We need a dual thyristor module: two thyristors in series in one insulated package, for people who build DC drives, soft starters and heater controls on 400 V mains. They mount it on a heat sink, bolt on three bars and push on two twin gate plugs. It has to drop into the TO-240AA outline their sinks and busbars are already made for. That means no more than 93 by 21.5 mm, M5 mounting screws 80 mm apart, and three M5 terminals in line at 20 mm pitch. Their contact faces are 30 mm above the sink, and the last is 25 mm from its mounting hole. Terminal 1 is the midpoint, 2 the free cathode, 3 the free anode. Four 2.8 x 0.8 tabs to IEC 61210 stand about 15 mm past terminal 3, spaced 4.4, 5 and 4.4 mm: gate, cathode, cathode, gate. They need 7 mm of free blade. Each plug has a 1 mm V rib beside its gate contact, facing the terminals, and mustn't go on reversed.

Each thyristor should carry 100 A average with the case at 85 °C, block 1000 V, and ride out a 2000 A half-cycle of 10 ms; the customer's fuse does the rest. Isolation to the sink is 2500 V AC for a minute. Between power terminals, and from them to the mounting metal, I want 8 mm through air and 12 mm over the surface.

Fitters will tighten every screw to 3.5 N m, use terminal screws that reach 11 mm below the contact face, tug a terminal with 80 N and push or pull a tab with 45 N. Cabinets go from frost to 50 °C and loads switch all day, so joints must survive the cycling. Keep it under 120 g. We expect 200,000 a year. It's a mid-priced product: cost matters, but not ahead of field failures.

---

**What the brief turns into**

- A half-sine current of 100 A average is 157 A RMS in each thyristor. Terminal 1 carries both halves, 222 A RMS.
- I choose a bought 12 mm square chip rated 1200 V, 116 A average and 2250 A surge. It loses 171 W at 116 A, so at most 171 × 100/116 = 147 W at 100 A. From an 85 °C case to a 125 °C junction, the heat path may have 40/147 = 0.27 K/W.
- A screw at 3.5 N m pulls about 3.5/(0.2 × 0.005) = 3500 N.

**Getting 147 W out through an insulator**

1. The insulator is 0.38 mm alumina with 0.3 mm copper bonded to both faces. Over the chip's 144 mm² it costs 0.38/(24 × 0.144) = 0.11 K/W. A 0.1 mm filled-polymer layer at 3 W/mK would be cheaper, but costs 0.23 K/W and leaves too little for the rest.

2. The baseplate is 2.5 mm copper, 0.045 K/W under a chip. With silicon 0.028, two solder layers 0.028 and foils 0.011, the path is about 0.22 K/W, without counting sideways spread. A 5 mm plate would spread heat better but add about 35 g and break the mass limit.

3. Copper shrinks more than alumina as the solder cools, which would leave the plate hollow under the chips. It is therefore pressed 0.35 mm convex first. I estimate that 0.03 mm remains; trial solderings must set the die.

**Fitting the circuit into 21 mm of width**

4. Across the ceramic lie a 12.6 mm chip island, a 0.9 mm gap, a 0.8 mm cathode track, a 0.5 mm gap and a 0.8 mm gate track. With 0.9 mm of bare edge each side that makes 17.4 mm. A 14 mm chip would need 2 mm more and push the 21 mm housing past the limit.

5. On the ceramic, gaps that see mains voltage are at least 0.9 mm, under gel. Gate and cathode of one chip differ by a few volts, so 0.5 mm is enough there.

6. Chip 2's cathode returns to terminal 1 through a tongue of the midpoint island, 5.85 × 0.3 mm. A separate copper link would add a piece and two joints. The tongue loses about 3 W, which the ceramic takes away with less than 2 K. A 2000 A half-cycle heats it by about 40 K.

**Joints that survive load cycling**

7. A 1 mm copper bridge takes the main current off each chip. At 100 A/mm², 0.4 mm aluminium wires would need thirteen per chip, each with two bonds to fatigue. Three such wires remain, for the two gates and chip 2's auxiliary cathode.

8. Thick copper soldered straight to silicon shears the solder at every cycle; the thin foil under the chip is held back by its ceramic. A 1 mm molybdenum buffer, close to silicon in expansion, lies between them.

**Keeping hands and cables off the solder**

9. An 80 N sideways tug at a terminal's top, 26.5 mm above its 7 × 4.2 mm soldered sole, would put 80 × 26.5/20.6 = 103 MPa into the solder. That is far too much, so gel alone loses. Hard epoxy throughout would load the chips and wires as it expands. I use both: soft gel up to 13 mm above the sink, then epoxy in a cup round each strap and a well round each pair of tabs. The epoxy runs through a hole in every blade and dovetails into the slots of the floors. S-shaped feet below it give as the module warms.

10. Each strap is 10 × 1 mm copper. It stands upright while the cover goes on, then folds over its nut at two 2 mm holes. The nut stays captive without another piece.

11. Each nut sits in a hexagon pocket above a closed well, 12.5 mm below the contact face. A screw that reaches 11 mm stops 1.5 mm above the well's floor.

**Screw force without plastic creep**

12. A mounting screw on plastic would loosen. Screwing straight onto the copper would leave the housing held by glue alone. A headed brass bush does both jobs: its shank stands on the baseplate, and its head holds the housing down. The shank is 2.7 mm long against a 2.5 mm boss, so metal meets first. At its chamfered foot, 3500 N over 26 mm² is 135 MPa.

**Distances and plugs**

13. The straps are 10 mm apart. Two cross grooves, 4.2 mm wide and 2 mm deep, lengthen the surface path to about 13.8 mm.

14. A 6.4 mm wide guard behind the tabs stops the rib of a reversed plug; notches in the cover's end let a correct one in.

**How each family is made**

- Baseplate, terminals, tabs, bridges: progressive dies, one thickness each, bends of 0.8 mm inside radius. Baseplate and terminals are nickel plated, the brass tabs tinned.
- Top copper: one die blanks the whole pattern, and its strip carries it to the ceramic. Tracks stay at least 0.8 mm wide.
- Buffers: punched molybdenum, nickel plated so that solder wets it.
- Housing and cover: injection-moulded PBT-GF30 V0 with 0.5° draft. The cover's hooks need two slides.
- Bushes: turned brass with a knurled shank.
- Ceramic: tape-cast and used as fired. Label: die-cut polyester.
- Seal, gel and epoxy: metered and cured in place. The silicone seal cures without acid, which would attack the copper.
- Bought: chips and M5 nuts to ISO 4032.

**Order of assembly**

1. Bond the copper to the ceramic.
2. Solder chips, buffers and bridges; bond the wires.
3. In a cooler second pass, solder on the baseplate, terminals and tabs, with a comb holding the seven blades.
4. Press the bushes hot into the housing. Lay the silicone bead and lower the housing over the blades.
5. Pour and cure the gel, then the epoxy.
6. Snap on the cover, drop in the nuts, fold the straps.
7. Test and label.

**Check against the brief**

- Outline: met; 92.5 mm long, 21.1 mm over the label, contact faces at 30 mm. Hole and terminal positions are as asked, and so are the tabs', 14.7 mm past terminal 3 and spaced 4.4, 5 and 4.4 mm.
- 100 A at 85 °C case: met by calculation, 85 + 147 × 0.22 = 117 °C. Solder voids can spoil this, so it is to be tested.
- Blocking 1000 V: within the chip's 1200 V rating; to be tested in the module, because each bridge passes about 0.6 mm from its chip's edge, and each bond wire about 0.4 mm, under gel.
- 2000 A half-cycle: met on the chip's 2250 A rating; to be tested in the module.
- Isolation: 2500 V over 0.38 mm is 6.6 kV/mm, or 9.3 at the peak, within alumina's strength of about 15 kV/mm; to be tested on every module.
- Air and surface distances: met on top of the cover, 10 mm and about 13.8 mm at the closest pair of terminals; the mounting metal is farther. Under the cover 12 mm over the surface isn't shown: the bare straps stand 0.5 mm from its side wall, and the path along that may be little over 10 mm. It must be worked out before release, and barriers added if it falls short.
- Tabs: 2.8 × 0.8 mm and 8 mm free, met. The detent hole lies 1.6 mm from the tip, within the 1.3 to 1.8 mm of IEC 61210; farther down, a plug could stop before its detent drops in. Plug latching must be checked.
- Reversed plug: blocked by the guard; to be tested with the customers' plugs.
- Screw reach 11 mm: met, 12.5 mm.
- 3.5 N m, 80 N sideways and 45 N: to be tested, above all the nut pockets and the epoxy.
- 80 N straight up: missed. It pulls 6.8 mm from the fold, and 80 × 6.8/(6 × 1²/6) = 544 MPa bends the copper open. The straps must be thicker; how much has to be worked out together with the slots in housing and cover, the nut pockets and the feet, which grow stiffer.
- Load cycling, and cabinets from frost to 50 °C: to be tested.
- Mass: met, about 99 g.
- Cost: not costed. Dies and moulds suit 200,000 a year.

Weak spots that stay open:

- The two cathode tabs are only about 5 mm apart through air over their dividing wall, and terminal 3 is 8.4 mm from the nearest tab. The outline places them; the plugs' housings must add insulation there, and the buyer has yet to be asked whether they do.
- The folds have 6 mm² left, so terminal 1 runs at 222/6 = 37 A/mm² there. The neck is short and the bar cools it, but its temperature needs measuring.

**Folds that open**

The model that follows still has the 1 mm straps. They hold up its release, since thicker ones need their dies changed, and also the moulds of housing and cover.

design.py (build123d, millimetres) builds the pieces and their assembly, and ends with product, the parts list, where each made piece names the folder of its shop programs. Its other words: joins: how the copies of a body hold; order: each copy with the way it comes from, and how far; stands: false if it is held, hung or bolted down; mounted: what a wall, door or bench holds; set: formed after fitting; part_of: the larger machine; in_place: wound, tied or threaded where it sits; yearly: how many are made in a year; spec: the ratings, loads, sizes and flows of such a product; tools: tool points with their payload.

FILE: design.py
"""Dual thyristor module, 1200 V, 116 A, outline TO-240AA."""
from math import pi, radians, tan

from build123d import *


# TO-240AA faces: the 20 mm module's seat on the heat sink, and its three terminals
MOUNTS = [(-40, 0), (40, 0)]  # the standard's centres, which leave each bush about 1 short of the end
MOUNT_BORE = 6.4
TERMINAL_X = (-25, -5, 15)
HEIGHT = 30

# Baseplate
PLATE_L, TONGUE_W = 92.5, 15
PLATE_T, PLATE_W, PLATE_MID_L, PLATE_R = 2.5, 18.8, 67, 1.5
# The plate is pressed convex between the screws. The substrate pulls it nearly flat as the solder cools, but never hollow
PRE_BOW, REST_BOW = 0.35, 0.03  # before and after soldering; it is drawn flat, as it sits on the sink

# Bush: its shank stands on the baseplate, and its head holds the housing down under the mounting screw
BUSH_D, BUSH_TOP, BUSH_CHAMFER, BORE_CHAMFER = 10.4, 7, 0.2, 0.4
BOSS_W, BOSS_Z, BOSS_HOLE = 11.6, 5, 9  # the housing's seat under the head
SHANK_D = BOSS_HOLE + 0.02  # before knurling; pressed in hot, so that the boss flows into the knurl unstrained
GLUE_FILM = 0.2  # pressed home, the shank stands this far out of the housing, so that it meets the baseplate first
HEAD_Z = BOSS_Z + GLUE_FILM  # the film on which the housing lies up against the head is not drawn

# Housing; its plan sizes hold at the skirt's lower edge
DRAFT, PLAY = 0.5, 0.2
LENGTH, WIDTH, BODY_L = 92, 21, 69.2
RIM_Z, RIM_T = 24, 0.9
GUARD_W, GUARD_TOP, DIVIDER_T, DIVIDER_X, KEY_DEPTH = 6.4, 29, 1.1, 25, 1
CHEEK_T, CHEEK_LOW, CHEEK_HIGH, BAY_R = 2.8, 10.7, 20.5, 2.5
FLOOR_Z = 3.4
CORNER_R, EDGE_R = 0.4, 0.25
SKIRT_Z = 0.2  # the baseplate stands proud of the skirt
ROOM_L, ROOM_W = 64.8, 16.8
SEAL_Z = 3.7  # roof of the groove for the silicone bead, clear above the ceramic's edge
CATCH_Y, CATCH_Z, CATCH_PITCH, RIB_T = 7.6, 15.6, 3, 1
CUP_L, CUP_W, UNDER_CUP, CUP_Z = 12, 3.4, 12.4, 14.4  # a cup round each strap; the tab wells have the same floor
SLOT_PLAY, FUNNEL = 0.25, 0.7  # the slots in these floors locate the blades
LEAN = (RIM_Z - SKIRT_Z) * tan(radians(DRAFT))
RIM_X, RIM_Y = BODY_L / 2 - LEAN, WIDTH / 2 - LEAN

# Cover
COVER_TOP, COVER_END = 28.5, 26.2
GROOVE_X = [(a + b) / 2 for a, b in zip(TERMINAL_X, TERMINAL_X[1:])]
GROOVE_W, GROOVE_Z = 4.2, 26.5
SLOT_L, SLOT_W = 11, 1.6
POCKET_CHAMFER = 0.4
WALL, END_WALL, WEB = 1.5, 2, 1.2
HOLLOW_Y, LIP_H, LIP_GAP = 8.2, 2, 8
HOOK_W, HOOK_T, HOOK_TAPER, BARB, BARB_H = 5, 0.9, 0.1, 0.5, 1.5
POCKET_AF, NUT_Z, WELL_D, WELL_Z = 8.3, 24, 5.6, 17.5  # nut pocket, and a well that lets a screw enter 12
CEILING, CROSS_X = COVER_TOP - WALL, COVER_END - END_WALL
LEDGE_Z, BARB_Z = RIM_Z - LIP_H - PLAY, CATCH_Z - PLAY
LIP_X, LIP_Y = RIM_X - RIM_T - PLAY, RIM_Y - RIM_T - PLAY

# Nut, ISO 4032 M5
NUT_D, NUT_AF, NUT_H, CROWN_R, CROWN_CHAMFER = 5, 8, 4.7, 4.7, 0.6

# Label
LABEL_L, LABEL_H, LABEL_R, LABEL_T, LABEL_Z = 61, 21, 1.5, 0.1, 11.6

# Direct bonded copper substrate
CERAMIC_L, CERAMIC_W, CERAMIC_T = 65.4, 17.4, 0.38
FOIL_T, FOIL_R, BACK_MARGIN = 0.3, 0.2, 0.5
GAP, LAND = 0.9, 0.3  # bare ceramic round each island, and copper round what is soldered on
TRACK_W, TRACK_GAP, BOND_LAND = 0.8, 0.5, 1.8
CERAMIC_Z = PLATE_T + FOIL_T
FOIL_Z = CERAMIC_Z + CERAMIC_T
PAD_Z = FOIL_Z + FOIL_T
FOIL_X, FOIL_Y = CERAMIC_L / 2 - GAP, CERAMIC_W / 2 - GAP

# Soft gel covers the circuit, closes the slots and swells into the air above it; hard epoxy fills only cups and wells
DECK_Z = 20
GEL_Z, POTTING_Z = 13, 18.4
ANCHOR_D, ANCHOR_Z = 2, (CUP_Z + POTTING_Z) / 2  # the epoxy runs through a hole in each blade

# Chip, anode down under its buffer and cathode bridge; its corner gate and cathode pads are not drawn
CHIP, CHIP_T, CHIP_X, GATE_AT, SENSE_AT = 12, 0.4, (-18, 8), 4.6, 2.6
BUFFER, BUFFER_T, NOTCH_AT, NOTCH_Y = 10, 1, 2.2, 0.6  # the notch leaves the bonding wedge 2 of room
BRIDGE_W, BRIDGE_REACH, STEP_X, STEP_ANGLE, VENT_D = 12, 11, 5.9, 40, 2
TAIL_W = (BRIDGE_W - GAP) / 2 - LAND
CHIP_Y = FOIL_Y - LAND - CHIP / 2
VENT_X = (BUFFER / 2 - NOTCH_AT) / 2

# Bond wire
WIRE_D, WIRE_FOOT, WIRE_R, WIRE_ANGLE = 0.4, 1, 0.6, 55
WIRE_SQUASH = 0.02  # the wedge flattens each foot onto its pad
WIRE_SPAN = CHIP_Y - GATE_AT + FOIL_Y - BOND_LAND / 2

# Power terminals
STRAP_W, STRAP_T, STRAP_Y, TIP_R = 10, 1, 7.2, 7
BEND_R, CUT_R = 0.8, 0.5
EYE_W, EYE_L, FOLD_HOLE_D, FOLD_HOLE_X = 5.6, 6, 2, 1.8
FOOT_W, FOOT_L, CRANK_Z = 7, 5.5, 8  # S-shaped foot
OUTER_HEEL, MIDDLE_HEEL = (-3, 3.5), (2, 0.5)  # the feet stand aside for the chips
JOG = (5.9, 1.8)  # from the heel to where the strap narrows to its foot
FOLD_R = BEND_R + STRAP_T / 2
FOLD_GAIN = FOLD_R * (1 - pi / 4)
FOLD_TO_EYE = STRAP_Y - FOLD_GAIN

# Control tabs, IEC 61210 flat quick-connect 2.8 x 0.8
TAB_W, TAB_T, TAB_TOP = 2.8, 0.8, 28
TAB_X = (COVER_END + LIP_X) / 2  # centred in the well, so that the guard stops the key of a reversed plug
GATE_TAB_Y, CATHODE_TAB_Y = 6.9, 2.5
TAB_HOLE_D, TAB_HOLE_Z = 1.2, TAB_TOP - 1.6
TAB_CHAMFER, BEVEL_L, BEVEL_ANGLE = 0.5, 0.9, 12
TAB_HEEL, TAB_SHIFT = 3.4, -4.2  # S-shaped foot; those of the cathode tabs stand aside
LEG_W, LEG_Z, TAB_R = 1.2, (5.9, 11.4), 0.3  # a slim leg, which gives as the module warms

# Middle lines of the bent pieces, each from its foot
TAB_LINE = [(0, PAD_Z + TAB_T / 2), (-TAB_HEEL, PAD_Z + TAB_T / 2), (-TAB_HEEL, CRANK_Z), (0, CRANK_Z), (0, TAB_TOP)]
STEP = CHIP_T + BUFFER_T
BRIDGE_LINE = [(BRIDGE_REACH, STRAP_T / 2), (STEP_X + STEP / tan(radians(STEP_ANGLE)), STRAP_T / 2),
               (STEP_X, STEP + STRAP_T / 2), (-NOTCH_AT, STEP + STRAP_T / 2)]
SLOPE = tan(radians(WIRE_ANGLE))
HEEL = WIRE_FOOT / 2 + WIRE_R * tan(radians(WIRE_ANGLE / 2))
CREST = (WIRE_SPAN - CHIP_T / SLOPE) / 2
WIRE_LINE = [(-WIRE_FOOT / 2, 0), (HEEL, 0), (CREST, (CREST - HEEL) * SLOPE),
             (WIRE_SPAN - HEEL, -CHIP_T), (WIRE_SPAN + WIRE_FOOT / 2, -CHIP_T)]

# Copper pattern, as patches (x from, x to, y from, y to). Tab 4's track is a tail of the cathode island.
# One die blanks the whole pattern in a carrier strip before bonding, in place of etching it after
SEAT = CHIP / 2 + LAND
FRONT, MID_FROM, MID_TO = CHIP_Y - SEAT, CHIP_X[0] + SEAT + GAP, CHIP_X[1] - SEAT - GAP
TRACK_FROM, TAIL_Y = CHIP_X[1] + SEAT + GAP, TRACK_W + TRACK_GAP - FOIL_Y
SENSE_Y = (CHIP_Y + SENSE_AT - BOND_LAND / 2, CHIP_Y + SENSE_AT + BOND_LAND / 2)
GATE_PAD = (TAB_X - TAB_W / 2 - LAND, TAB_X + TAB_W / 2 + LAND)
CATHODE_PAD = (GATE_PAD[0] + TAB_SHIFT, GATE_PAD[1] + TAB_SHIFT)
PAD_L = TAB_HEEL - BEND_R - TAB_T / 2 + LAND
BACK_X, BACK_Y = CERAMIC_L / 2 - BACK_MARGIN, CERAMIC_W / 2 - BACK_MARGIN
BACK_FOIL = [(-BACK_X, BACK_X, -BACK_Y, BACK_Y)]
MIDPOINT_ISLAND = [(-FOIL_X, MID_FROM - GAP, FRONT, FOIL_Y), (-FOIL_X, MID_TO, CHIP_Y + GAP / 2, FOIL_Y)]
CATHODE_ISLAND = [(MID_FROM, MID_TO, TAIL_Y, CHIP_Y - GAP / 2), (MID_FROM, CATHODE_PAD[1], TAIL_Y, FRONT - GAP),
                  (*CATHODE_PAD, TAIL_Y, LAND - CATHODE_TAB_Y)]
ANODE_ISLAND = [(MID_TO + GAP, TRACK_FROM - GAP, FRONT, FOIL_Y),
                (MID_TO + GAP, TERMINAL_X[2] - OUTER_HEEL[0] + FOOT_W / 2 + LAND, FRONT, SENSE_Y[0] - GAP)]
LONG_GATE_TRACK = [(CHIP_X[0] - SEAT, MID_FROM - GAP, -FOIL_Y, BOND_LAND - FOIL_Y),
                   (CHIP_X[0], GATE_PAD[1], -FOIL_Y, TRACK_W - FOIL_Y), (*GATE_PAD, -FOIL_Y, PAD_L - GATE_TAB_Y)]
SHORT_GATE_TRACK = [(TRACK_FROM, GATE_PAD[1], SENSE_Y[1] + TRACK_GAP, FOIL_Y), (*GATE_PAD, GATE_TAB_Y - PAD_L, FOIL_Y)]
SHORT_CATHODE_TRACK = [(TRACK_FROM, CATHODE_PAD[1], *SENSE_Y), (*CATHODE_PAD, CATHODE_TAB_Y - PAD_L, SENSE_Y[1])]
PATTERN = [MIDPOINT_ISLAND, CATHODE_ISLAND, ANODE_ISLAND, LONG_GATE_TRACK, SHORT_GATE_TRACK, SHORT_CATHODE_TRACK]

# Places on the substrate; the second chip, terminal 3 and tab 5 are turned half round
ON_PLATE, ON_BACK_FOIL, ON_CERAMIC = (Location((0, 0, z)) for z in (PLATE_T, CERAMIC_Z, FOIL_Z))
CHIPS = [Location((x, CHIP_Y, PAD_Z), (0, 0, turn)) for x, turn in zip(CHIP_X, (0, 180))]
WIRES = [CHIPS[n] * Location((-GATE_AT, -at, CHIP_T + WIRE_D / 2 - WIRE_SQUASH), (0, 0, turn))
         for n, at, turn in ((0, GATE_AT, -90), (1, GATE_AT, 180), (1, SENSE_AT, 180))]
OUTER_TERMINALS = [Location((TERMINAL_X[0], 0, 0)), Location((TERMINAL_X[2], 0, 0), (0, 0, 180))]
MIDDLE_TERMINAL = Location((TERMINAL_X[1], 0, 0))
GATE_TABS = [Location((TAB_X, -GATE_TAB_Y, 0), (0, 0, 180)), Location((TAB_X, GATE_TAB_Y, 0))]
CATHODE_TABS = [Location((TAB_X, side * CATHODE_TAB_Y, 0)) for side in (-1, 1)]
CUPS = [OUTER_TERMINALS[0], MIDDLE_TERMINAL, OUTER_TERMINALS[1]]
TAB_WELLS = [Location((TAB_X, 0, 0), (0, 0, turn)) for turn in (0, 180)]


def patch(x0, x1, y0, y1, z=0):
    """A level rectangle, by its edges."""
    return Face.make_rect(x1 - x0, y1 - y0, Plane(((x0 + x1) / 2, (y0 + y1) / 2, z), x_dir=(1, 0, 0)))


def extrude_down(depth, mode=Mode.ADD):
    """Extrudes the last sketch downward, narrowing by the draft."""
    prism = extrude(amount=depth, taper=DRAFT, mode=Mode.PRIVATE)
    mirror(prism, Plane.XY.offset(min(corner.Z for corner in prism.vertices())), mode=mode)


def funnel(y, length, width, bottom, top, outward=FUNNEL):
    """A blade's slot, which widens downward; less so outward, where a wall already guides the blade."""
    x, near, far = length / 2, y - width / 2, y + width / 2
    loft([patch(-x - FUNNEL, x + FUNNEL, near - outward, far + FUNNEL, bottom), patch(-x, x, near, far, top)], ruled=True)


def key_notches():
    """Cuts the V notches that key the plugs."""
    with BuildSketch(Plane.XY.offset(COVER_TOP)) as notches:
        with Locations([(COVER_END + KEY_DEPTH, side * GATE_TAB_Y) for side in (-1, 1)]):
            RegularPolygon(2 * KEY_DEPTH, 4)
    add(notches.sketch)
    extrude_down(COVER_TOP - DECK_Z, Mode.SUBTRACT)


def bent_section(plane, line, thickness):
    """The edge view of a strip that is bent along a middle line."""
    with BuildSketch(plane) as section:
        with BuildLine():
            FilletPolyline(line, radius=BEND_R + thickness / 2)
        trace(line_width=thickness)
    return section.sketch


def both_sides(half):
    """An outline from its half at +y."""
    return half + [(x, -y) for x, y in reversed(half)]


def plate_outline():
    neck = PLATE_MID_L / 2 + (PLATE_W - TONGUE_W) / 2
    quarter = [(PLATE_L / 2, TONGUE_W / 2), (neck, TONGUE_W / 2), (PLATE_MID_L / 2, PLATE_W / 2)]
    return both_sides(quarter + [(-x, y) for x, y in reversed(quarter)])


def buffer_outline():
    edge = BUFFER / 2
    return [(edge, -edge), (edge, edge), (-edge, edge), (-edge, -NOTCH_Y), (-NOTCH_AT, -NOTCH_Y), (-NOTCH_AT, -edge)]


def strap_line(heel):
    """The middle line of a power terminal, from its toe."""
    sole, top = PAD_Z + STRAP_T / 2, HEIGHT - STRAP_T / 2
    return [(heel - FOOT_L, sole), (heel, sole), (heel, CRANK_Z), (-STRAP_Y, CRANK_Z), (-STRAP_Y, top), (TIP_R, top)]


def tab_edge(side, shift):
    """Corners (x, z) up one edge of a control tab: foot, leg, blade."""
    blade, leg = side * TAB_W / 2, shift + side * LEG_W / 2
    top = LEG_Z[1] - LEG_W if side * shift < 0 else LEG_Z[1]
    return [(blade + shift, PAD_Z), (blade + shift, LEG_Z[0]), (leg, LEG_Z[0]), (leg, top), (blade, top),
            (blade, TAB_TOP - TAB_CHAMFER), (blade - side * TAB_CHAMFER, TAB_TOP)]


def circuit_room(top):
    with BuildPart() as room:
        with BuildSketch(Plane.XY.offset(FOIL_Z)):
            RectangleRounded(ROOM_L, ROOM_W, CORNER_R)
        extrude(amount=top - FOIL_Z, taper=DRAFT)
    return room.part


def seal_groove():
    with BuildPart() as groove:
        with BuildSketch():
            Rectangle(PLATE_MID_L, PLATE_W + 2 * PLAY)
        extrude(amount=SEAL_Z, taper=DRAFT)
    return groove.part


def strap_cup():
    """The room in a strap's cup, with the slot in its floor."""
    with BuildPart() as cup:
        with BuildSketch(Plane.XY.offset(LEDGE_Z)):
            with Locations((0, -STRAP_Y)):
                RectangleRounded(CUP_L, CUP_W, CORNER_R)
        extrude_down(LEDGE_Z - CUP_Z)
        funnel(-STRAP_Y, STRAP_W + 2 * SLOT_PLAY, STRAP_T + 2 * SLOT_PLAY, UNDER_CUP, CUP_Z, FUNNEL / 2)
    return cup.part


def strap_slot():
    """A strap's way through the cover."""
    with BuildPart() as slot:
        funnel(-STRAP_Y, SLOT_L, SLOT_W, CEILING, COVER_TOP, FUNNEL / 5)
    return slot.part


def tab_well():
    """The room in the near plug's well, with the two slots in its floor."""
    with BuildPart() as well:
        with BuildSketch(Plane.XY.offset(RIM_Z)) as plan:
            add(patch(COVER_END - TAB_X, LIP_X - TAB_X, RIM_T - RIM_Y, -DIVIDER_T / 2))
            fillet(plan.vertices(), EDGE_R)
        extrude_down(RIM_Z - CUP_Z)
        for y in GATE_TAB_Y, CATHODE_TAB_Y:
            funnel(-y, TAB_W + 2 * SLOT_PLAY, TAB_T + 2 * SLOT_PLAY, UNDER_CUP, CUP_Z)
    return well.part


def make_baseplate():
    with BuildPart() as plate:
        with BuildSketch() as plan:
            Polygon(plate_outline(), align=None)
            fillet(plan.vertices(), PLATE_R)
        extrude(amount=PLATE_T)
        with Locations(MOUNTS):
            Hole(MOUNT_BORE / 2)
    return plate.part


def make_bush():
    with BuildPart() as bush:
        with BuildSketch(Plane.XZ) as section:
            Polygon((MOUNT_BORE / 2, PLATE_T), (SHANK_D / 2, PLATE_T), (SHANK_D / 2, HEAD_Z),
                    (BUSH_D / 2, HEAD_Z), (BUSH_D / 2, BUSH_TOP), (MOUNT_BORE / 2, BUSH_TOP), align=None)
            foot, _, seat = (level.sort_by(Axis.X) for level in section.vertices().group_by(Axis.Y))
            chamfer([foot[-1], seat[-1]], BUSH_CHAMFER)
            chamfer(section.vertices().group_by(Axis.Y)[-1].sort_by(Axis.X)[0], BORE_CHAMFER)
        revolve(axis=Axis.Z)
    return bush.part


def make_housing():
    with BuildPart() as housing:
        # Sloping cheeks round a bay for each mounting screw
        with BuildSketch(Plane.XY.offset(SKIRT_Z)):
            RectangleRounded(LENGTH, WIDTH, CORNER_R)
        extrude(amount=RIM_Z - SKIRT_Z, taper=DRAFT)
        with BuildPart(mode=Mode.SUBTRACT):
            knee, foot = (RIM_X + (RIM_Z - z) * tan(radians(DRAFT)) for z in (CHEEK_HIGH, FLOOR_Z))
            with BuildSketch(Plane.XZ):
                Polygon((RIM_X, RIM_Z), (knee, CHEEK_HIGH), (LENGTH / 2, CHEEK_LOW), (LENGTH / 2, RIM_Z), align=None)
            extrude(amount=WIDTH, both=True)
            with BuildSketch(Plane.XY.offset(FLOOR_Z)):
                with Locations((foot, 0)):
                    RectangleRounded(WIDTH, WIDTH - 2 * CHEEK_T, BAY_R, align=(Align.MIN, Align.CENTER))
            extrude(amount=RIM_Z - FLOOR_Z, taper=-DRAFT)
            mirror(about=Plane.YZ)
        # A boss for each bush
        with BuildSketch(Plane.XY.offset(FLOOR_Z)):
            with Locations(MOUNTS[1]):
                Circle(BOSS_W / 2)
            add(patch(LIP_X, MOUNTS[1][0], -BOSS_W / 2, BOSS_W / 2))
            mirror(about=Plane.YZ)
        extrude(amount=BOSS_Z - FLOOR_Z, taper=DRAFT)
        with Locations(MOUNTS):
            Hole(BOSS_HOLE / 2)
        # Seat of the baseplate, groove for the seal, room for the circuit, rebate for the cover
        with BuildSketch():
            Polygon(plate_outline(), align=None)
            offset(amount=PLAY, kind=Kind.INTERSECTION)
        extrude(amount=PLATE_T, taper=DRAFT, mode=Mode.SUBTRACT)
        add([seal_groove(), circuit_room(LEDGE_Z)], mode=Mode.SUBTRACT)
        with BuildSketch(Plane.XY.offset(RIM_Z)) as rebate:
            add(patch(RIM_T - RIM_X, CROSS_X, RIM_T - RIM_Y, RIM_Y - RIM_T))
            fillet(rebate.vertices(), CORNER_R)
        extrude_down(RIM_Z - LEDGE_Z, Mode.SUBTRACT)
        # Cups and wells hang into the gel, so that each strap and each pair of tabs has unbroken walls of its own
        with BuildSketch(Plane.XY.offset(LEDGE_Z)):
            with Locations(CUPS), Locations((0, -STRAP_Y)):
                RectangleRounded(CUP_L + 2 * RIB_T, CUP_W + 2 * RIB_T, RIB_T)
            add([patch(-LIP_X, TERMINAL_X[0], -LIP_Y, CUP_W / 2 + RIB_T - STRAP_Y), patch(CROSS_X - PLAY, LIP_X, -LIP_Y, LIP_Y)])
        extrude_down(LEDGE_Z - UNDER_CUP)
        with Locations(CUPS):
            add(strap_cup(), mode=Mode.SUBTRACT)
        with Locations(TAB_WELLS):
            add(tab_well(), mode=Mode.SUBTRACT)
        key_notches()
        # The wall between the plugs and the guard toward the mounting screw brace each other as a T
        with BuildSketch(Plane.XY.offset(RIM_Z)):
            add([patch(DIVIDER_X, LIP_X, -DIVIDER_T / 2, DIVIDER_T / 2), patch(LIP_X, RIM_X, -GUARD_W / 2, GUARD_W / 2)])
        extrude(amount=GUARD_TOP - RIM_Z, taper=DRAFT)
        # A pair of ribs catches each of the cover's hooks
        with BuildSketch(Plane.XY.offset(LEDGE_Z)):
            with Locations([(x, 0) for x in GROOVE_X]), GridLocations(CATCH_PITCH, 2 * CATCH_Y + WEB, 2, 2):
                Rectangle(RIB_T, WEB)
        extrude_down(LEDGE_Z - CATCH_Z)
    return housing.part


def make_cover():
    with BuildPart() as cover:
        # Three platforms between two creepage grooves
        with BuildSketch(Plane.XY.offset(RIM_Z)) as plan:
            add(patch(-RIM_X, COVER_END, -RIM_Y, RIM_Y))
            fillet(plan.vertices().group_by(Axis.X)[0], CORNER_R)
        extrude(amount=COVER_TOP - RIM_Z, taper=DRAFT)
        with BuildSketch(Plane.XY.offset(COVER_TOP)):
            with Locations([(x, 0) for x in GROOVE_X]):
                Rectangle(GROOVE_W, 2 * WIDTH)
        extrude_down(COVER_TOP - GROOVE_Z, Mode.SUBTRACT)
        fillet(cover.edges().group_by(Axis.Z)[-1], EDGE_R)
        # Lip in the housing's rebate, and notches for the divider and the plugs' keys
        with BuildSketch(Plane.XY.offset(RIM_Z)) as lip:
            add(patch(-LIP_X, CROSS_X - PLAY, -LIP_Y, LIP_Y))
            fillet(lip.vertices(), CORNER_R)
        extrude_down(LIP_H)
        with BuildSketch(Plane.XY.offset(COVER_TOP)):
            add(patch(DIVIDER_X - SLOT_PLAY, LIP_X, -DIVIDER_T / 2 - SLOT_PLAY, DIVIDER_T / 2 + SLOT_PLAY))
        extrude_down(COVER_TOP - RIM_Z, Mode.SUBTRACT)
        key_notches()
        # Cored out from below on both sides of a spine, to an even wall under platforms and grooves
        with BuildPart(mode=Mode.SUBTRACT):
            extrude(patch(END_WALL - RIM_X, CROSS_X, -HOLLOW_Y, HOLLOW_Y, LEDGE_Z), CEILING - LEDGE_Z, taper=DRAFT)
            with BuildSketch(Plane.XY.offset(CEILING)):
                with Locations([(x, 0) for x in GROOVE_X]):
                    Rectangle(GROOVE_W + 2 * WALL, WIDTH)
            extrude_down(COVER_TOP - GROOVE_Z, Mode.SUBTRACT)
            with BuildSketch(Plane.XY.offset(CEILING)):
                Rectangle(BODY_L, WEB)
                add(patch(CROSS_X - 2 * RIB_T, CROSS_X - RIB_T, -WIDTH, WIDTH))  # braces the lip's ends against a screw's torque
            extrude_down(CEILING - LEDGE_Z, Mode.SUBTRACT)
        # Nut bosses and closed screw wells
        nuts = [(x, 0) for x in TERMINAL_X]
        with BuildSketch(Plane.XY.offset(CEILING)):
            with Locations(nuts):
                RegularPolygon(POCKET_AF / 2 + WALL, 6, major_radius=False)
        extrude_down(CEILING - NUT_Z + WEB)
        with BuildSketch(Plane.XY.offset(NUT_Z - WEB)):
            with Locations(nuts):
                Circle(WELL_D / 2 + WEB)
        extrude_down(NUT_Z - WELL_Z)
        with BuildSketch(Plane.XY.offset(COVER_TOP)):
            with Locations(nuts):
                RegularPolygon(POCKET_AF / 2, 6, major_radius=False)
        extrude_down(COVER_TOP - NUT_Z, Mode.SUBTRACT)
        with BuildSketch(Plane.XY.offset(NUT_Z)):
            with Locations(nuts):
                Circle(WELL_D / 2)
        extrude_down(NUT_Z - WELL_Z, Mode.SUBTRACT)
        platforms = cover.faces().group_by(Axis.Z)[-1]
        chamfer([edge for face in platforms for mouth in face.inner_wires() for edge in mouth.edges()], POCKET_CHAMFER)
        # Slots for the straps
        with Locations(CUPS):
            add(strap_slot(), mode=Mode.SUBTRACT)
        # Snap hooks, in gaps of the lip
        with Locations([(x, 0, RIM_Z - LIP_H / 2) for x in GROOVE_X]):
            Box(LIP_GAP, WIDTH, LIP_H, mode=Mode.SUBTRACT)
        with BuildSketch(*[Plane.YZ.offset(x) for x in GROOVE_X]):
            back, tip, root = CATCH_Y - HOOK_T, BARB_Z - BARB_H, GROOVE_Z - WALL
            Polygon((back + HOOK_TAPER, tip), (CATCH_Y, tip), (CATCH_Y + BARB, BARB_Z - BARB), (CATCH_Y + BARB, BARB_Z),
                    (CATCH_Y, BARB_Z), (CATCH_Y, RIM_Z), (HOLLOW_Y, RIM_Z), (HOLLOW_Y, root), (back, root), align=None)
            mirror(about=Plane.YZ)
        extrude(amount=HOOK_W / 2, both=True)
    return cover.part


def make_nut():
    with BuildPart() as nut:
        with BuildSketch():
            RegularPolygon(NUT_AF / 2, 6, major_radius=False)
        extrude(amount=NUT_H)
        with BuildPart(mode=Mode.INTERSECT) as crown:
            Cylinder(CROWN_R, NUT_H, align=(Align.CENTER, Align.CENTER, Align.MIN))
            chamfer(crown.edges().filter_by(GeomType.CIRCLE), CROWN_CHAMFER)
        Hole(NUT_D / 2)
    return nut.part


def make_label():
    with BuildPart() as label:
        with BuildSketch():
            RectangleRounded(LABEL_L, LABEL_H, LABEL_R)
        extrude(amount=LABEL_T)
    return label.part


def terminal(shift, heel, folded):
    """A strap on an S-shaped foot. It stands upright until the cover is on, and then folds at its two small holes."""
    top = HEIGHT - STRAP_T / 2
    if folded:
        line, eye = strap_line(heel), Plane.XY.offset(top)
        fold = Plane(Location((0, FOLD_R - STRAP_Y, top - FOLD_R), (45, 0, 0))).offset(FOLD_R)
    else:
        fold, eye = (Plane(Location((0, -STRAP_Y, top - FOLD_GAIN + up), (90, 0, 0))) for up in (0, FOLD_TO_EYE))
        line = [*strap_line(heel)[:-2], (-STRAP_Y, eye.origin.Z + TIP_R)]
    with BuildPart() as strap:
        extrude(bent_section(Plane.YZ, line, STRAP_T), STRAP_W, both=True)
        with BuildPart(mode=Mode.INTERSECT):
            with BuildSketch():
                right, left = ([(side * STRAP_W / 2, -WIDTH / 2), (side * STRAP_W / 2, heel - JOG[0]),
                                (shift + side * FOOT_W / 2, heel - JOG[1]), (shift + side * FOOT_W / 2, WIDTH / 2)] for side in (1, -1))
                crank = Polygon(right + left[::-1], align=None)
                fillet(crank.vertices(), CUT_R)
            extrude(amount=GEL_Z)
            split(bisect_by=Plane.XY.offset(CRANK_Z - 2 * STRAP_T))
            extrude(patch(shift - FOOT_W / 2, shift + FOOT_W / 2, -WIDTH / 2, WIDTH / 2), CRANK_Z - 2 * STRAP_T)
            extrude(patch(-STRAP_W / 2, STRAP_W / 2, -WIDTH / 2, WIDTH / 2, GEL_Z), 2 * HEIGHT)
        with BuildSketch(eye):
            Rectangle(2 * STRAP_W, 2 * TIP_R, align=(Align.CENTER, Align.MIN))
            Circle(TIP_R, mode=Mode.SUBTRACT)
            SlotOverall(EYE_L, EYE_W, rotation=90)
        extrude(amount=STRAP_T, both=True, mode=Mode.SUBTRACT)
        with BuildSketch(fold):
            with Locations((-FOLD_HOLE_X, 0), (FOLD_HOLE_X, 0)):
                Circle(FOLD_HOLE_D / 2)
        extrude(amount=2 * STRAP_T, both=True, mode=Mode.SUBTRACT)
        with Locations(Location((0, -STRAP_Y, ANCHOR_Z), (90, 0, 0))):
            Hole(ANCHOR_D / 2)
    return strap.part


def make_outer_terminal(folded=True):
    return terminal(*OUTER_HEEL, folded)


def make_middle_terminal(folded=True):
    return terminal(*MIDDLE_HEEL, folded)


def tab(shift):
    with BuildPart() as blade:
        with BuildSketch(Plane.XZ) as front:
            Polygon(tab_edge(1, shift) + tab_edge(-1, shift)[::-1], align=None)
            fillet(front.vertices().filter_by_position(Axis.Y, PAD_Z + TAB_T, DECK_Z), TAB_R)
            with Locations((0, TAB_HOLE_Z), (0, ANCHOR_Z)):
                Circle(TAB_HOLE_D / 2, mode=Mode.SUBTRACT)
        extrude(amount=2 * TAB_HEEL, both=True)
        extrude(bent_section(Plane.YZ, TAB_LINE, TAB_T), WIDTH, both=True, mode=Mode.INTERSECT)
        # Lead-in bevel on both faces
        with BuildSketch(Plane.YZ):
            face = TAB_T / 2
            Polygon((face, TAB_TOP - BEVEL_L), (face, TAB_TOP), (face - BEVEL_L * tan(radians(BEVEL_ANGLE)), TAB_TOP), align=None)
            mirror(about=Plane.YZ)
        extrude(amount=TAB_W, both=True, mode=Mode.SUBTRACT)
    return blade.part


def make_gate_tab():
    return tab(0)


def make_cathode_tab():
    return tab(TAB_SHIFT)


def make_ceramic():
    with BuildPart() as ceramic:
        with BuildSketch():
            Rectangle(CERAMIC_L, CERAMIC_W)
        extrude(amount=CERAMIC_T)
    return ceramic.part


def foil(patches):
    with BuildPart() as copper:
        with BuildSketch() as plan:
            add([patch(*edges) for edges in patches])
            fillet(plan.vertices(), FOIL_R)
        extrude(amount=FOIL_T)
    return copper.part


def make_back_foil():
    return foil(BACK_FOIL)


def make_midpoint_island():
    return foil(MIDPOINT_ISLAND)


def make_cathode_island():
    return foil(CATHODE_ISLAND)


def make_anode_island():
    return foil(ANODE_ISLAND)


def make_long_gate_track():
    return foil(LONG_GATE_TRACK)


def make_short_gate_track():
    return foil(SHORT_GATE_TRACK)


def make_short_cathode_track():
    return foil(SHORT_CATHODE_TRACK)


def make_chip():
    with BuildPart() as chip:
        with BuildSketch():
            Rectangle(CHIP, CHIP)
        extrude(amount=CHIP_T)
    return chip.part


def make_buffer():
    with BuildPart() as buffer:
        with BuildSketch(Plane.XY.offset(CHIP_T)) as plan:
            Polygon(buffer_outline(), align=None)
            fillet(plan.vertices(), CUT_R)
        extrude(amount=BUFFER_T)
    return buffer.part


def make_bridge():
    edge = BRIDGE_W / 2
    with BuildPart() as bridge:
        with BuildSketch() as plan:
            Polygon((-NOTCH_AT, -edge), (BRIDGE_REACH, -edge), (BRIDGE_REACH, TAIL_W - edge), (BUFFER / 2 - CUT_R, TAIL_W - edge),
                    (BUFFER / 2 - CUT_R, edge), (-NOTCH_AT, edge), align=None)
            fillet(plan.vertices(), CUT_R)
            with Locations((VENT_X, 0)):
                Circle(VENT_D / 2, mode=Mode.SUBTRACT)
        extrude(amount=STEP + STRAP_T)
        extrude(bent_section(Plane.XZ, BRIDGE_LINE, STRAP_T), BRIDGE_W, both=True, mode=Mode.INTERSECT)
    return bridge.part


def make_bond_wire():
    with BuildPart() as wire:
        with BuildLine(Plane.XZ):
            FilletPolyline(WIRE_LINE, radius=WIRE_R)
        with BuildSketch(Plane.YZ.offset(-WIRE_FOOT / 2)):
            Circle(WIRE_D / 2)
        sweep()
    return wire.part


def fill(room, bottom, top, *covered):
    """Resin in a room between two levels, round what lies in it."""
    with BuildPart() as resin:
        extrude(patch(-LENGTH, LENGTH, -WIDTH, WIDTH, bottom), top - bottom)
        add(room, mode=Mode.INTERSECT)
        for piece in covered:
            add(piece, mode=Mode.SUBTRACT)
    return resin.part


def make_seal():
    return fill(seal_groove(), PLATE_T, SEAL_Z, circuit_room(GEL_Z), ON_PLATE * make_back_foil(), ON_BACK_FOIL * make_ceramic())


def make_gel():
    circuit = [([ON_CERAMIC], *map(foil, PATTERN)), (CHIPS, make_chip(), make_buffer(), make_bridge()), (WIRES, make_bond_wire()),
               (OUTER_TERMINALS, make_outer_terminal()), ([MIDDLE_TERMINAL], make_middle_terminal()),
               (GATE_TABS, make_gate_tab()), (CATHODE_TABS, make_cathode_tab())]
    covered = [place * piece for places, *pieces in circuit for piece in pieces for place in places]
    return fill(circuit_room(LEDGE_Z), FOIL_Z, GEL_Z, make_housing(), *covered)


def make_potting():
    return fill(strap_cup(), GEL_Z, POTTING_Z, make_middle_terminal())


def make_tab_potting():
    return fill(tab_well(), GEL_Z, DECK_Z, *[Location((0, -y)) * make_gate_tab() for y in (GATE_TAB_Y, CATHODE_TAB_Y)])


if __name__ == "__main__":
    chip, buffer, bridge, wire = make_chip(), make_buffer(), make_bridge(), make_bond_wire()
    outer, gate_tab, cathode_tab, bush, nut = make_outer_terminal(), make_gate_tab(), make_cathode_tab(), make_bush(), make_nut()
    potting, tab_potting = make_potting(), make_tab_potting()
    label_y = (LABEL_Z - SKIRT_Z) * tan(radians(DRAFT)) - WIDTH / 2
    assembly = Compound(children=[
        Location() * make_baseplate(),  # Baseplate-1
        ON_PLATE * make_back_foil(),  # Back foil-1
        ON_BACK_FOIL * make_ceramic(),  # Ceramic-1
        ON_CERAMIC * make_midpoint_island(),  # Midpoint island-1
        ON_CERAMIC * make_cathode_island(),  # Cathode island-1
        ON_CERAMIC * make_anode_island(),  # Anode island-1
        ON_CERAMIC * make_long_gate_track(),  # Long gate track-1
        ON_CERAMIC * make_short_gate_track(),  # Short gate track-1
        ON_CERAMIC * make_short_cathode_track(),  # Short cathode track-1
        *[place * chip for place in CHIPS],  # Chip
        *[place * buffer for place in CHIPS],  # Buffer
        *[place * bridge for place in CHIPS],  # Bridge
        *[place * wire for place in WIRES],  # Bond wire
        *[place * outer for place in OUTER_TERMINALS],  # Outer terminal
        MIDDLE_TERMINAL * make_middle_terminal(),  # Middle terminal-1
        *[place * gate_tab for place in GATE_TABS],  # Gate tab
        *[place * cathode_tab for place in CATHODE_TABS],  # Cathode tab
        Location() * make_seal(),  # Seal-1
        Location() * make_housing(),  # Housing-1
        *[Location(at) * bush for at in MOUNTS],  # Bush
        Location() * make_gel(),  # Gel-1
        *[place * potting for place in CUPS],  # Potting
        *[place * tab_potting for place in TAB_WELLS],  # Tab potting
        Location() * make_cover(),  # Cover-1
        *[Location((x, 0, NUT_Z)) * nut for x in TERMINAL_X],  # Nut
        Location((0, label_y, LABEL_Z), (90 - DRAFT, 0, 0)) * make_label(),  # Label-1
    ])

TOP_COPPER = ["Midpoint island-1", "Cathode island-1", "Anode island-1",
              "Long gate track-1", "Short gate track-1", "Short cathode track-1"]
# Each path is soldered from piece to piece: the heat to the sink, the load through each thyristor, the tabs to their tracks
SOLDERED = [["Back foil-1", "Baseplate-1"],
            ["Outer terminal-1", "Midpoint island-1", "Chip-1", "Buffer-1", "Bridge-1", "Cathode island-1", "Middle terminal-1"],
            ["Outer terminal-2", "Anode island-1", "Chip-2", "Buffer-2", "Bridge-2", "Midpoint island-1"],
            ["Gate tab-1", "Long gate track-1"], ["Cathode tab-1", "Cathode island-1"],
            ["Gate tab-2", "Short gate track-1"], ["Cathode tab-2", "Short cathode track-1"]]
# Ultrasonic wedge bonds, from gate and auxiliary cathode to their tracks
BONDED = [["Chip-1", "Bond wire-1", "Long gate track-1"],
          ["Chip-2", "Bond wire-2", "Short gate track-1"], ["Chip-2", "Bond wire-3", "Short cathode track-1"]]
TABS = ["Gate tab-1", "Cathode tab-1", "Cathode tab-2", "Gate tab-2"]
TERMINALS = ["Outer terminal-1", "Middle terminal-1", "Outer terminal-2"]
POTTED = {"Potting-1": TERMINALS[:1], "Potting-2": TERMINALS[1:2], "Potting-3": TERMINALS[2:],
          "Tab potting-1": TABS[:2], "Tab potting-2": TABS[2:]}
NUTS = ["Nut-1", "Nut-2", "Nut-3"]


def lowered(*copies):
    return {"put": list(copies), "from": [0, 0, 1], "travel": 50}


product = {
    "name": "Dual thyristor module 1200 V 116 A, TO-240AA",
    "yearly": 200000,
    "pieces": {
        "Baseplate": {"folder": "baseplate", "material": "copper ETP", "finish": "nickel"},
        "Ceramic": {"folder": "ceramic", "material": "ceramic Al2O3", "finish": "white ceramic"},
        **{copy[:-2]: {"folder": copy[:-2].lower().replace(" ", "_"), "material": "copper OFHC", "finish": "copper"}
           for copy in ["Back foil-1", *TOP_COPPER]},
        "Chip": {"bought": "thyristor chip 1200 V 116 A, 171 W loss, 12 x 12, corner gate, solderable on both faces",
                 "material": "silicon", "finish": "dark grey", "grams": 0.14},
        "Buffer": {"folder": "buffer", "material": "molybdenum", "finish": "nickel"},
        "Bridge": {"folder": "bridge", "material": "copper ETP", "finish": "copper"},
        "Bond wire": {"folder": "bond_wire", "material": "aluminium 1350", "finish": "aluminium"},
        "Outer terminal": {"folder": "outer_terminal", "material": "copper ETP", "finish": "nickel", "set": True},
        "Middle terminal": {"folder": "middle_terminal", "material": "copper ETP", "finish": "nickel", "set": True},
        "Gate tab": {"folder": "gate_tab", "material": "brass C260", "finish": "tin"},
        "Cathode tab": {"folder": "cathode_tab", "material": "brass C260", "finish": "tin"},
        "Housing": {"folder": "housing", "material": "PBT-GF30 V0", "finish": "#3c3e44 plastic"},
        "Bush": {"folder": "bush", "material": "brass C360", "finish": "nickel"},
        "Seal": {"folder": "seal", "material": "silicone", "finish": "black rubber"},
        "Gel": {"folder": "gel", "material": "silicone gel", "finish": "clear"},
        "Potting": {"folder": "potting", "material": "cast epoxy", "finish": "#3c3e44 plastic"},
        "Tab potting": {"folder": "tab_potting", "material": "cast epoxy", "finish": "#3c3e44 plastic"},
        "Cover": {"folder": "cover", "material": "PBT-GF30 V0", "finish": "#3c3e44 plastic"},
        "Nut": {"bought": "ISO4032 M5", "finish": "zinc steel"},
        "Label": {"folder": "label", "material": "polyester film", "finish": "#f4f7ff plastic"},
    },
    "joins": [
        *[[copy, "Ceramic-1", "braze"] for copy in ["Back foil-1", *TOP_COPPER]],  # direct copper bond without filler
        *[[a, b, "solder"] for path in SOLDERED for a, b in zip(path, path[1:])],  # the 0.1 layers are not drawn
        *[[a, b, "weld"] for path in BONDED for a, b in zip(path, path[1:])],  # cold ultrasonic bonds, nothing melts
        ["Seal-1", "Baseplate-1", "glue"], ["Seal-1", "Housing-1", "glue"],  # neutral-curing (alkoxy) silicone
        ["Housing-1", "Baseplate-1", "glue"],  # an undrawn film of the same silicone under the end floors
        ["Bush-1", "Housing-1", "press"], ["Bush-2", "Housing-1", "press"],
        *[[resin, copy, "glue"] for resin, blades in POTTED.items() for copy in ["Housing-1", *blades]],  # cast in place
        ["Gel-1", "Housing-1", "glue"],  # cured in place, it only clings
        ["Cover-1", "Housing-1", "snap"], ["Label-1", "Housing-1", "glue"],
    ],
    "order": [
        # The pattern is pushed out of its carrier strip as a whole, onto a tack that burns off in the bonding furnace
        {"group": "substrate", "steps": [{"put": ["Back foil-1"]}, lowered("Ceramic-1"), lowered(*TOP_COPPER)]},
        {"group": "circuit", "steps": [{"put": ["@substrate"]}, lowered("Chip-1", "Chip-2"), lowered("Buffer-1", "Buffer-2"),
                                       lowered("Bridge-1", "Bridge-2"), lowered(*[path[1] for path in BONDED])]},
        # A second, cooler solder pass, which leaves the baseplate hard
        {"put": ["Baseplate-1"]},
        lowered("@circuit"),
        # A comb in the soldering jig holds the seven blades upright at the places of their slots
        lowered(*TERMINALS),
        lowered(*TABS),
        {"put": ["Seal-1"], "in_place": "poured"},
        {"group": "case", "steps": [{"put": ["Housing-1"]}, lowered("Bush-1", "Bush-2")]},
        lowered("@case"),
        {"put": ["Gel-1"], "in_place": "poured"},
        {"put": list(POTTED), "in_place": "poured"},
        lowered("Cover-1"),
        lowered(*NUTS),  # the straps are then folded over them
        {"put": ["Label-1"], "from": [0, -1, 0], "travel": 10},
    ],
    "part_of": "power converter",
    "stands": False,
    "mounted": ["Baseplate-1"],
    "spec": {
        "size": [PLATE_L, WIDTH, HEIGHT], "grams": 99,
        # Peak blocking volts, average amps of one chip (180 A RMS), its 10 ms surge, and the loss of both with their copper
        "volts": 1200, "amps": 116, "hz": 50, "ka": 2.25, "watts_lost": 365, "cooling": "baseplate on a heat sink", "ip": 0,
        "mates": [["Baseplate-1", "module 20"], *[[copy, "M5"] for copy in NUTS], *[[copy, "tab 2.8 x 0.8"] for copy in TABS]],
        # An M5 mounting screw at 4 N m, the push of a plug, a screwdriver's push on a terminal screw, and a cable's pull aside and up
        "loads": [{"on": "Bush-1", "newtons": 4000, "way": [0, 0, -1]},
                  *[{"on": copy, "newtons": 53, "way": [0, 0, -1], "at": [TAB_X, -y, TAB_TOP]}
                    for copy, y in zip(TABS, (GATE_TAB_Y, CATHODE_TAB_Y))],
                  {"on": "Nut-2", "newtons": 100, "way": [0, 0, -1]}, {"on": "Nut-2", "newtons": 100, "way": [0, 1, 0]},
                  {"on": "Middle terminal-1", "newtons": 100, "way": [0, 0, 1], "at": [TERMINAL_X[1], 0, HEIGHT]}],
        "swap": {"pull": [0, 0, 1], "grip": "Housing-1", "release": "two plugs, three terminal and two mounting screws",
                 "live": False, "tools": True},
    },
}
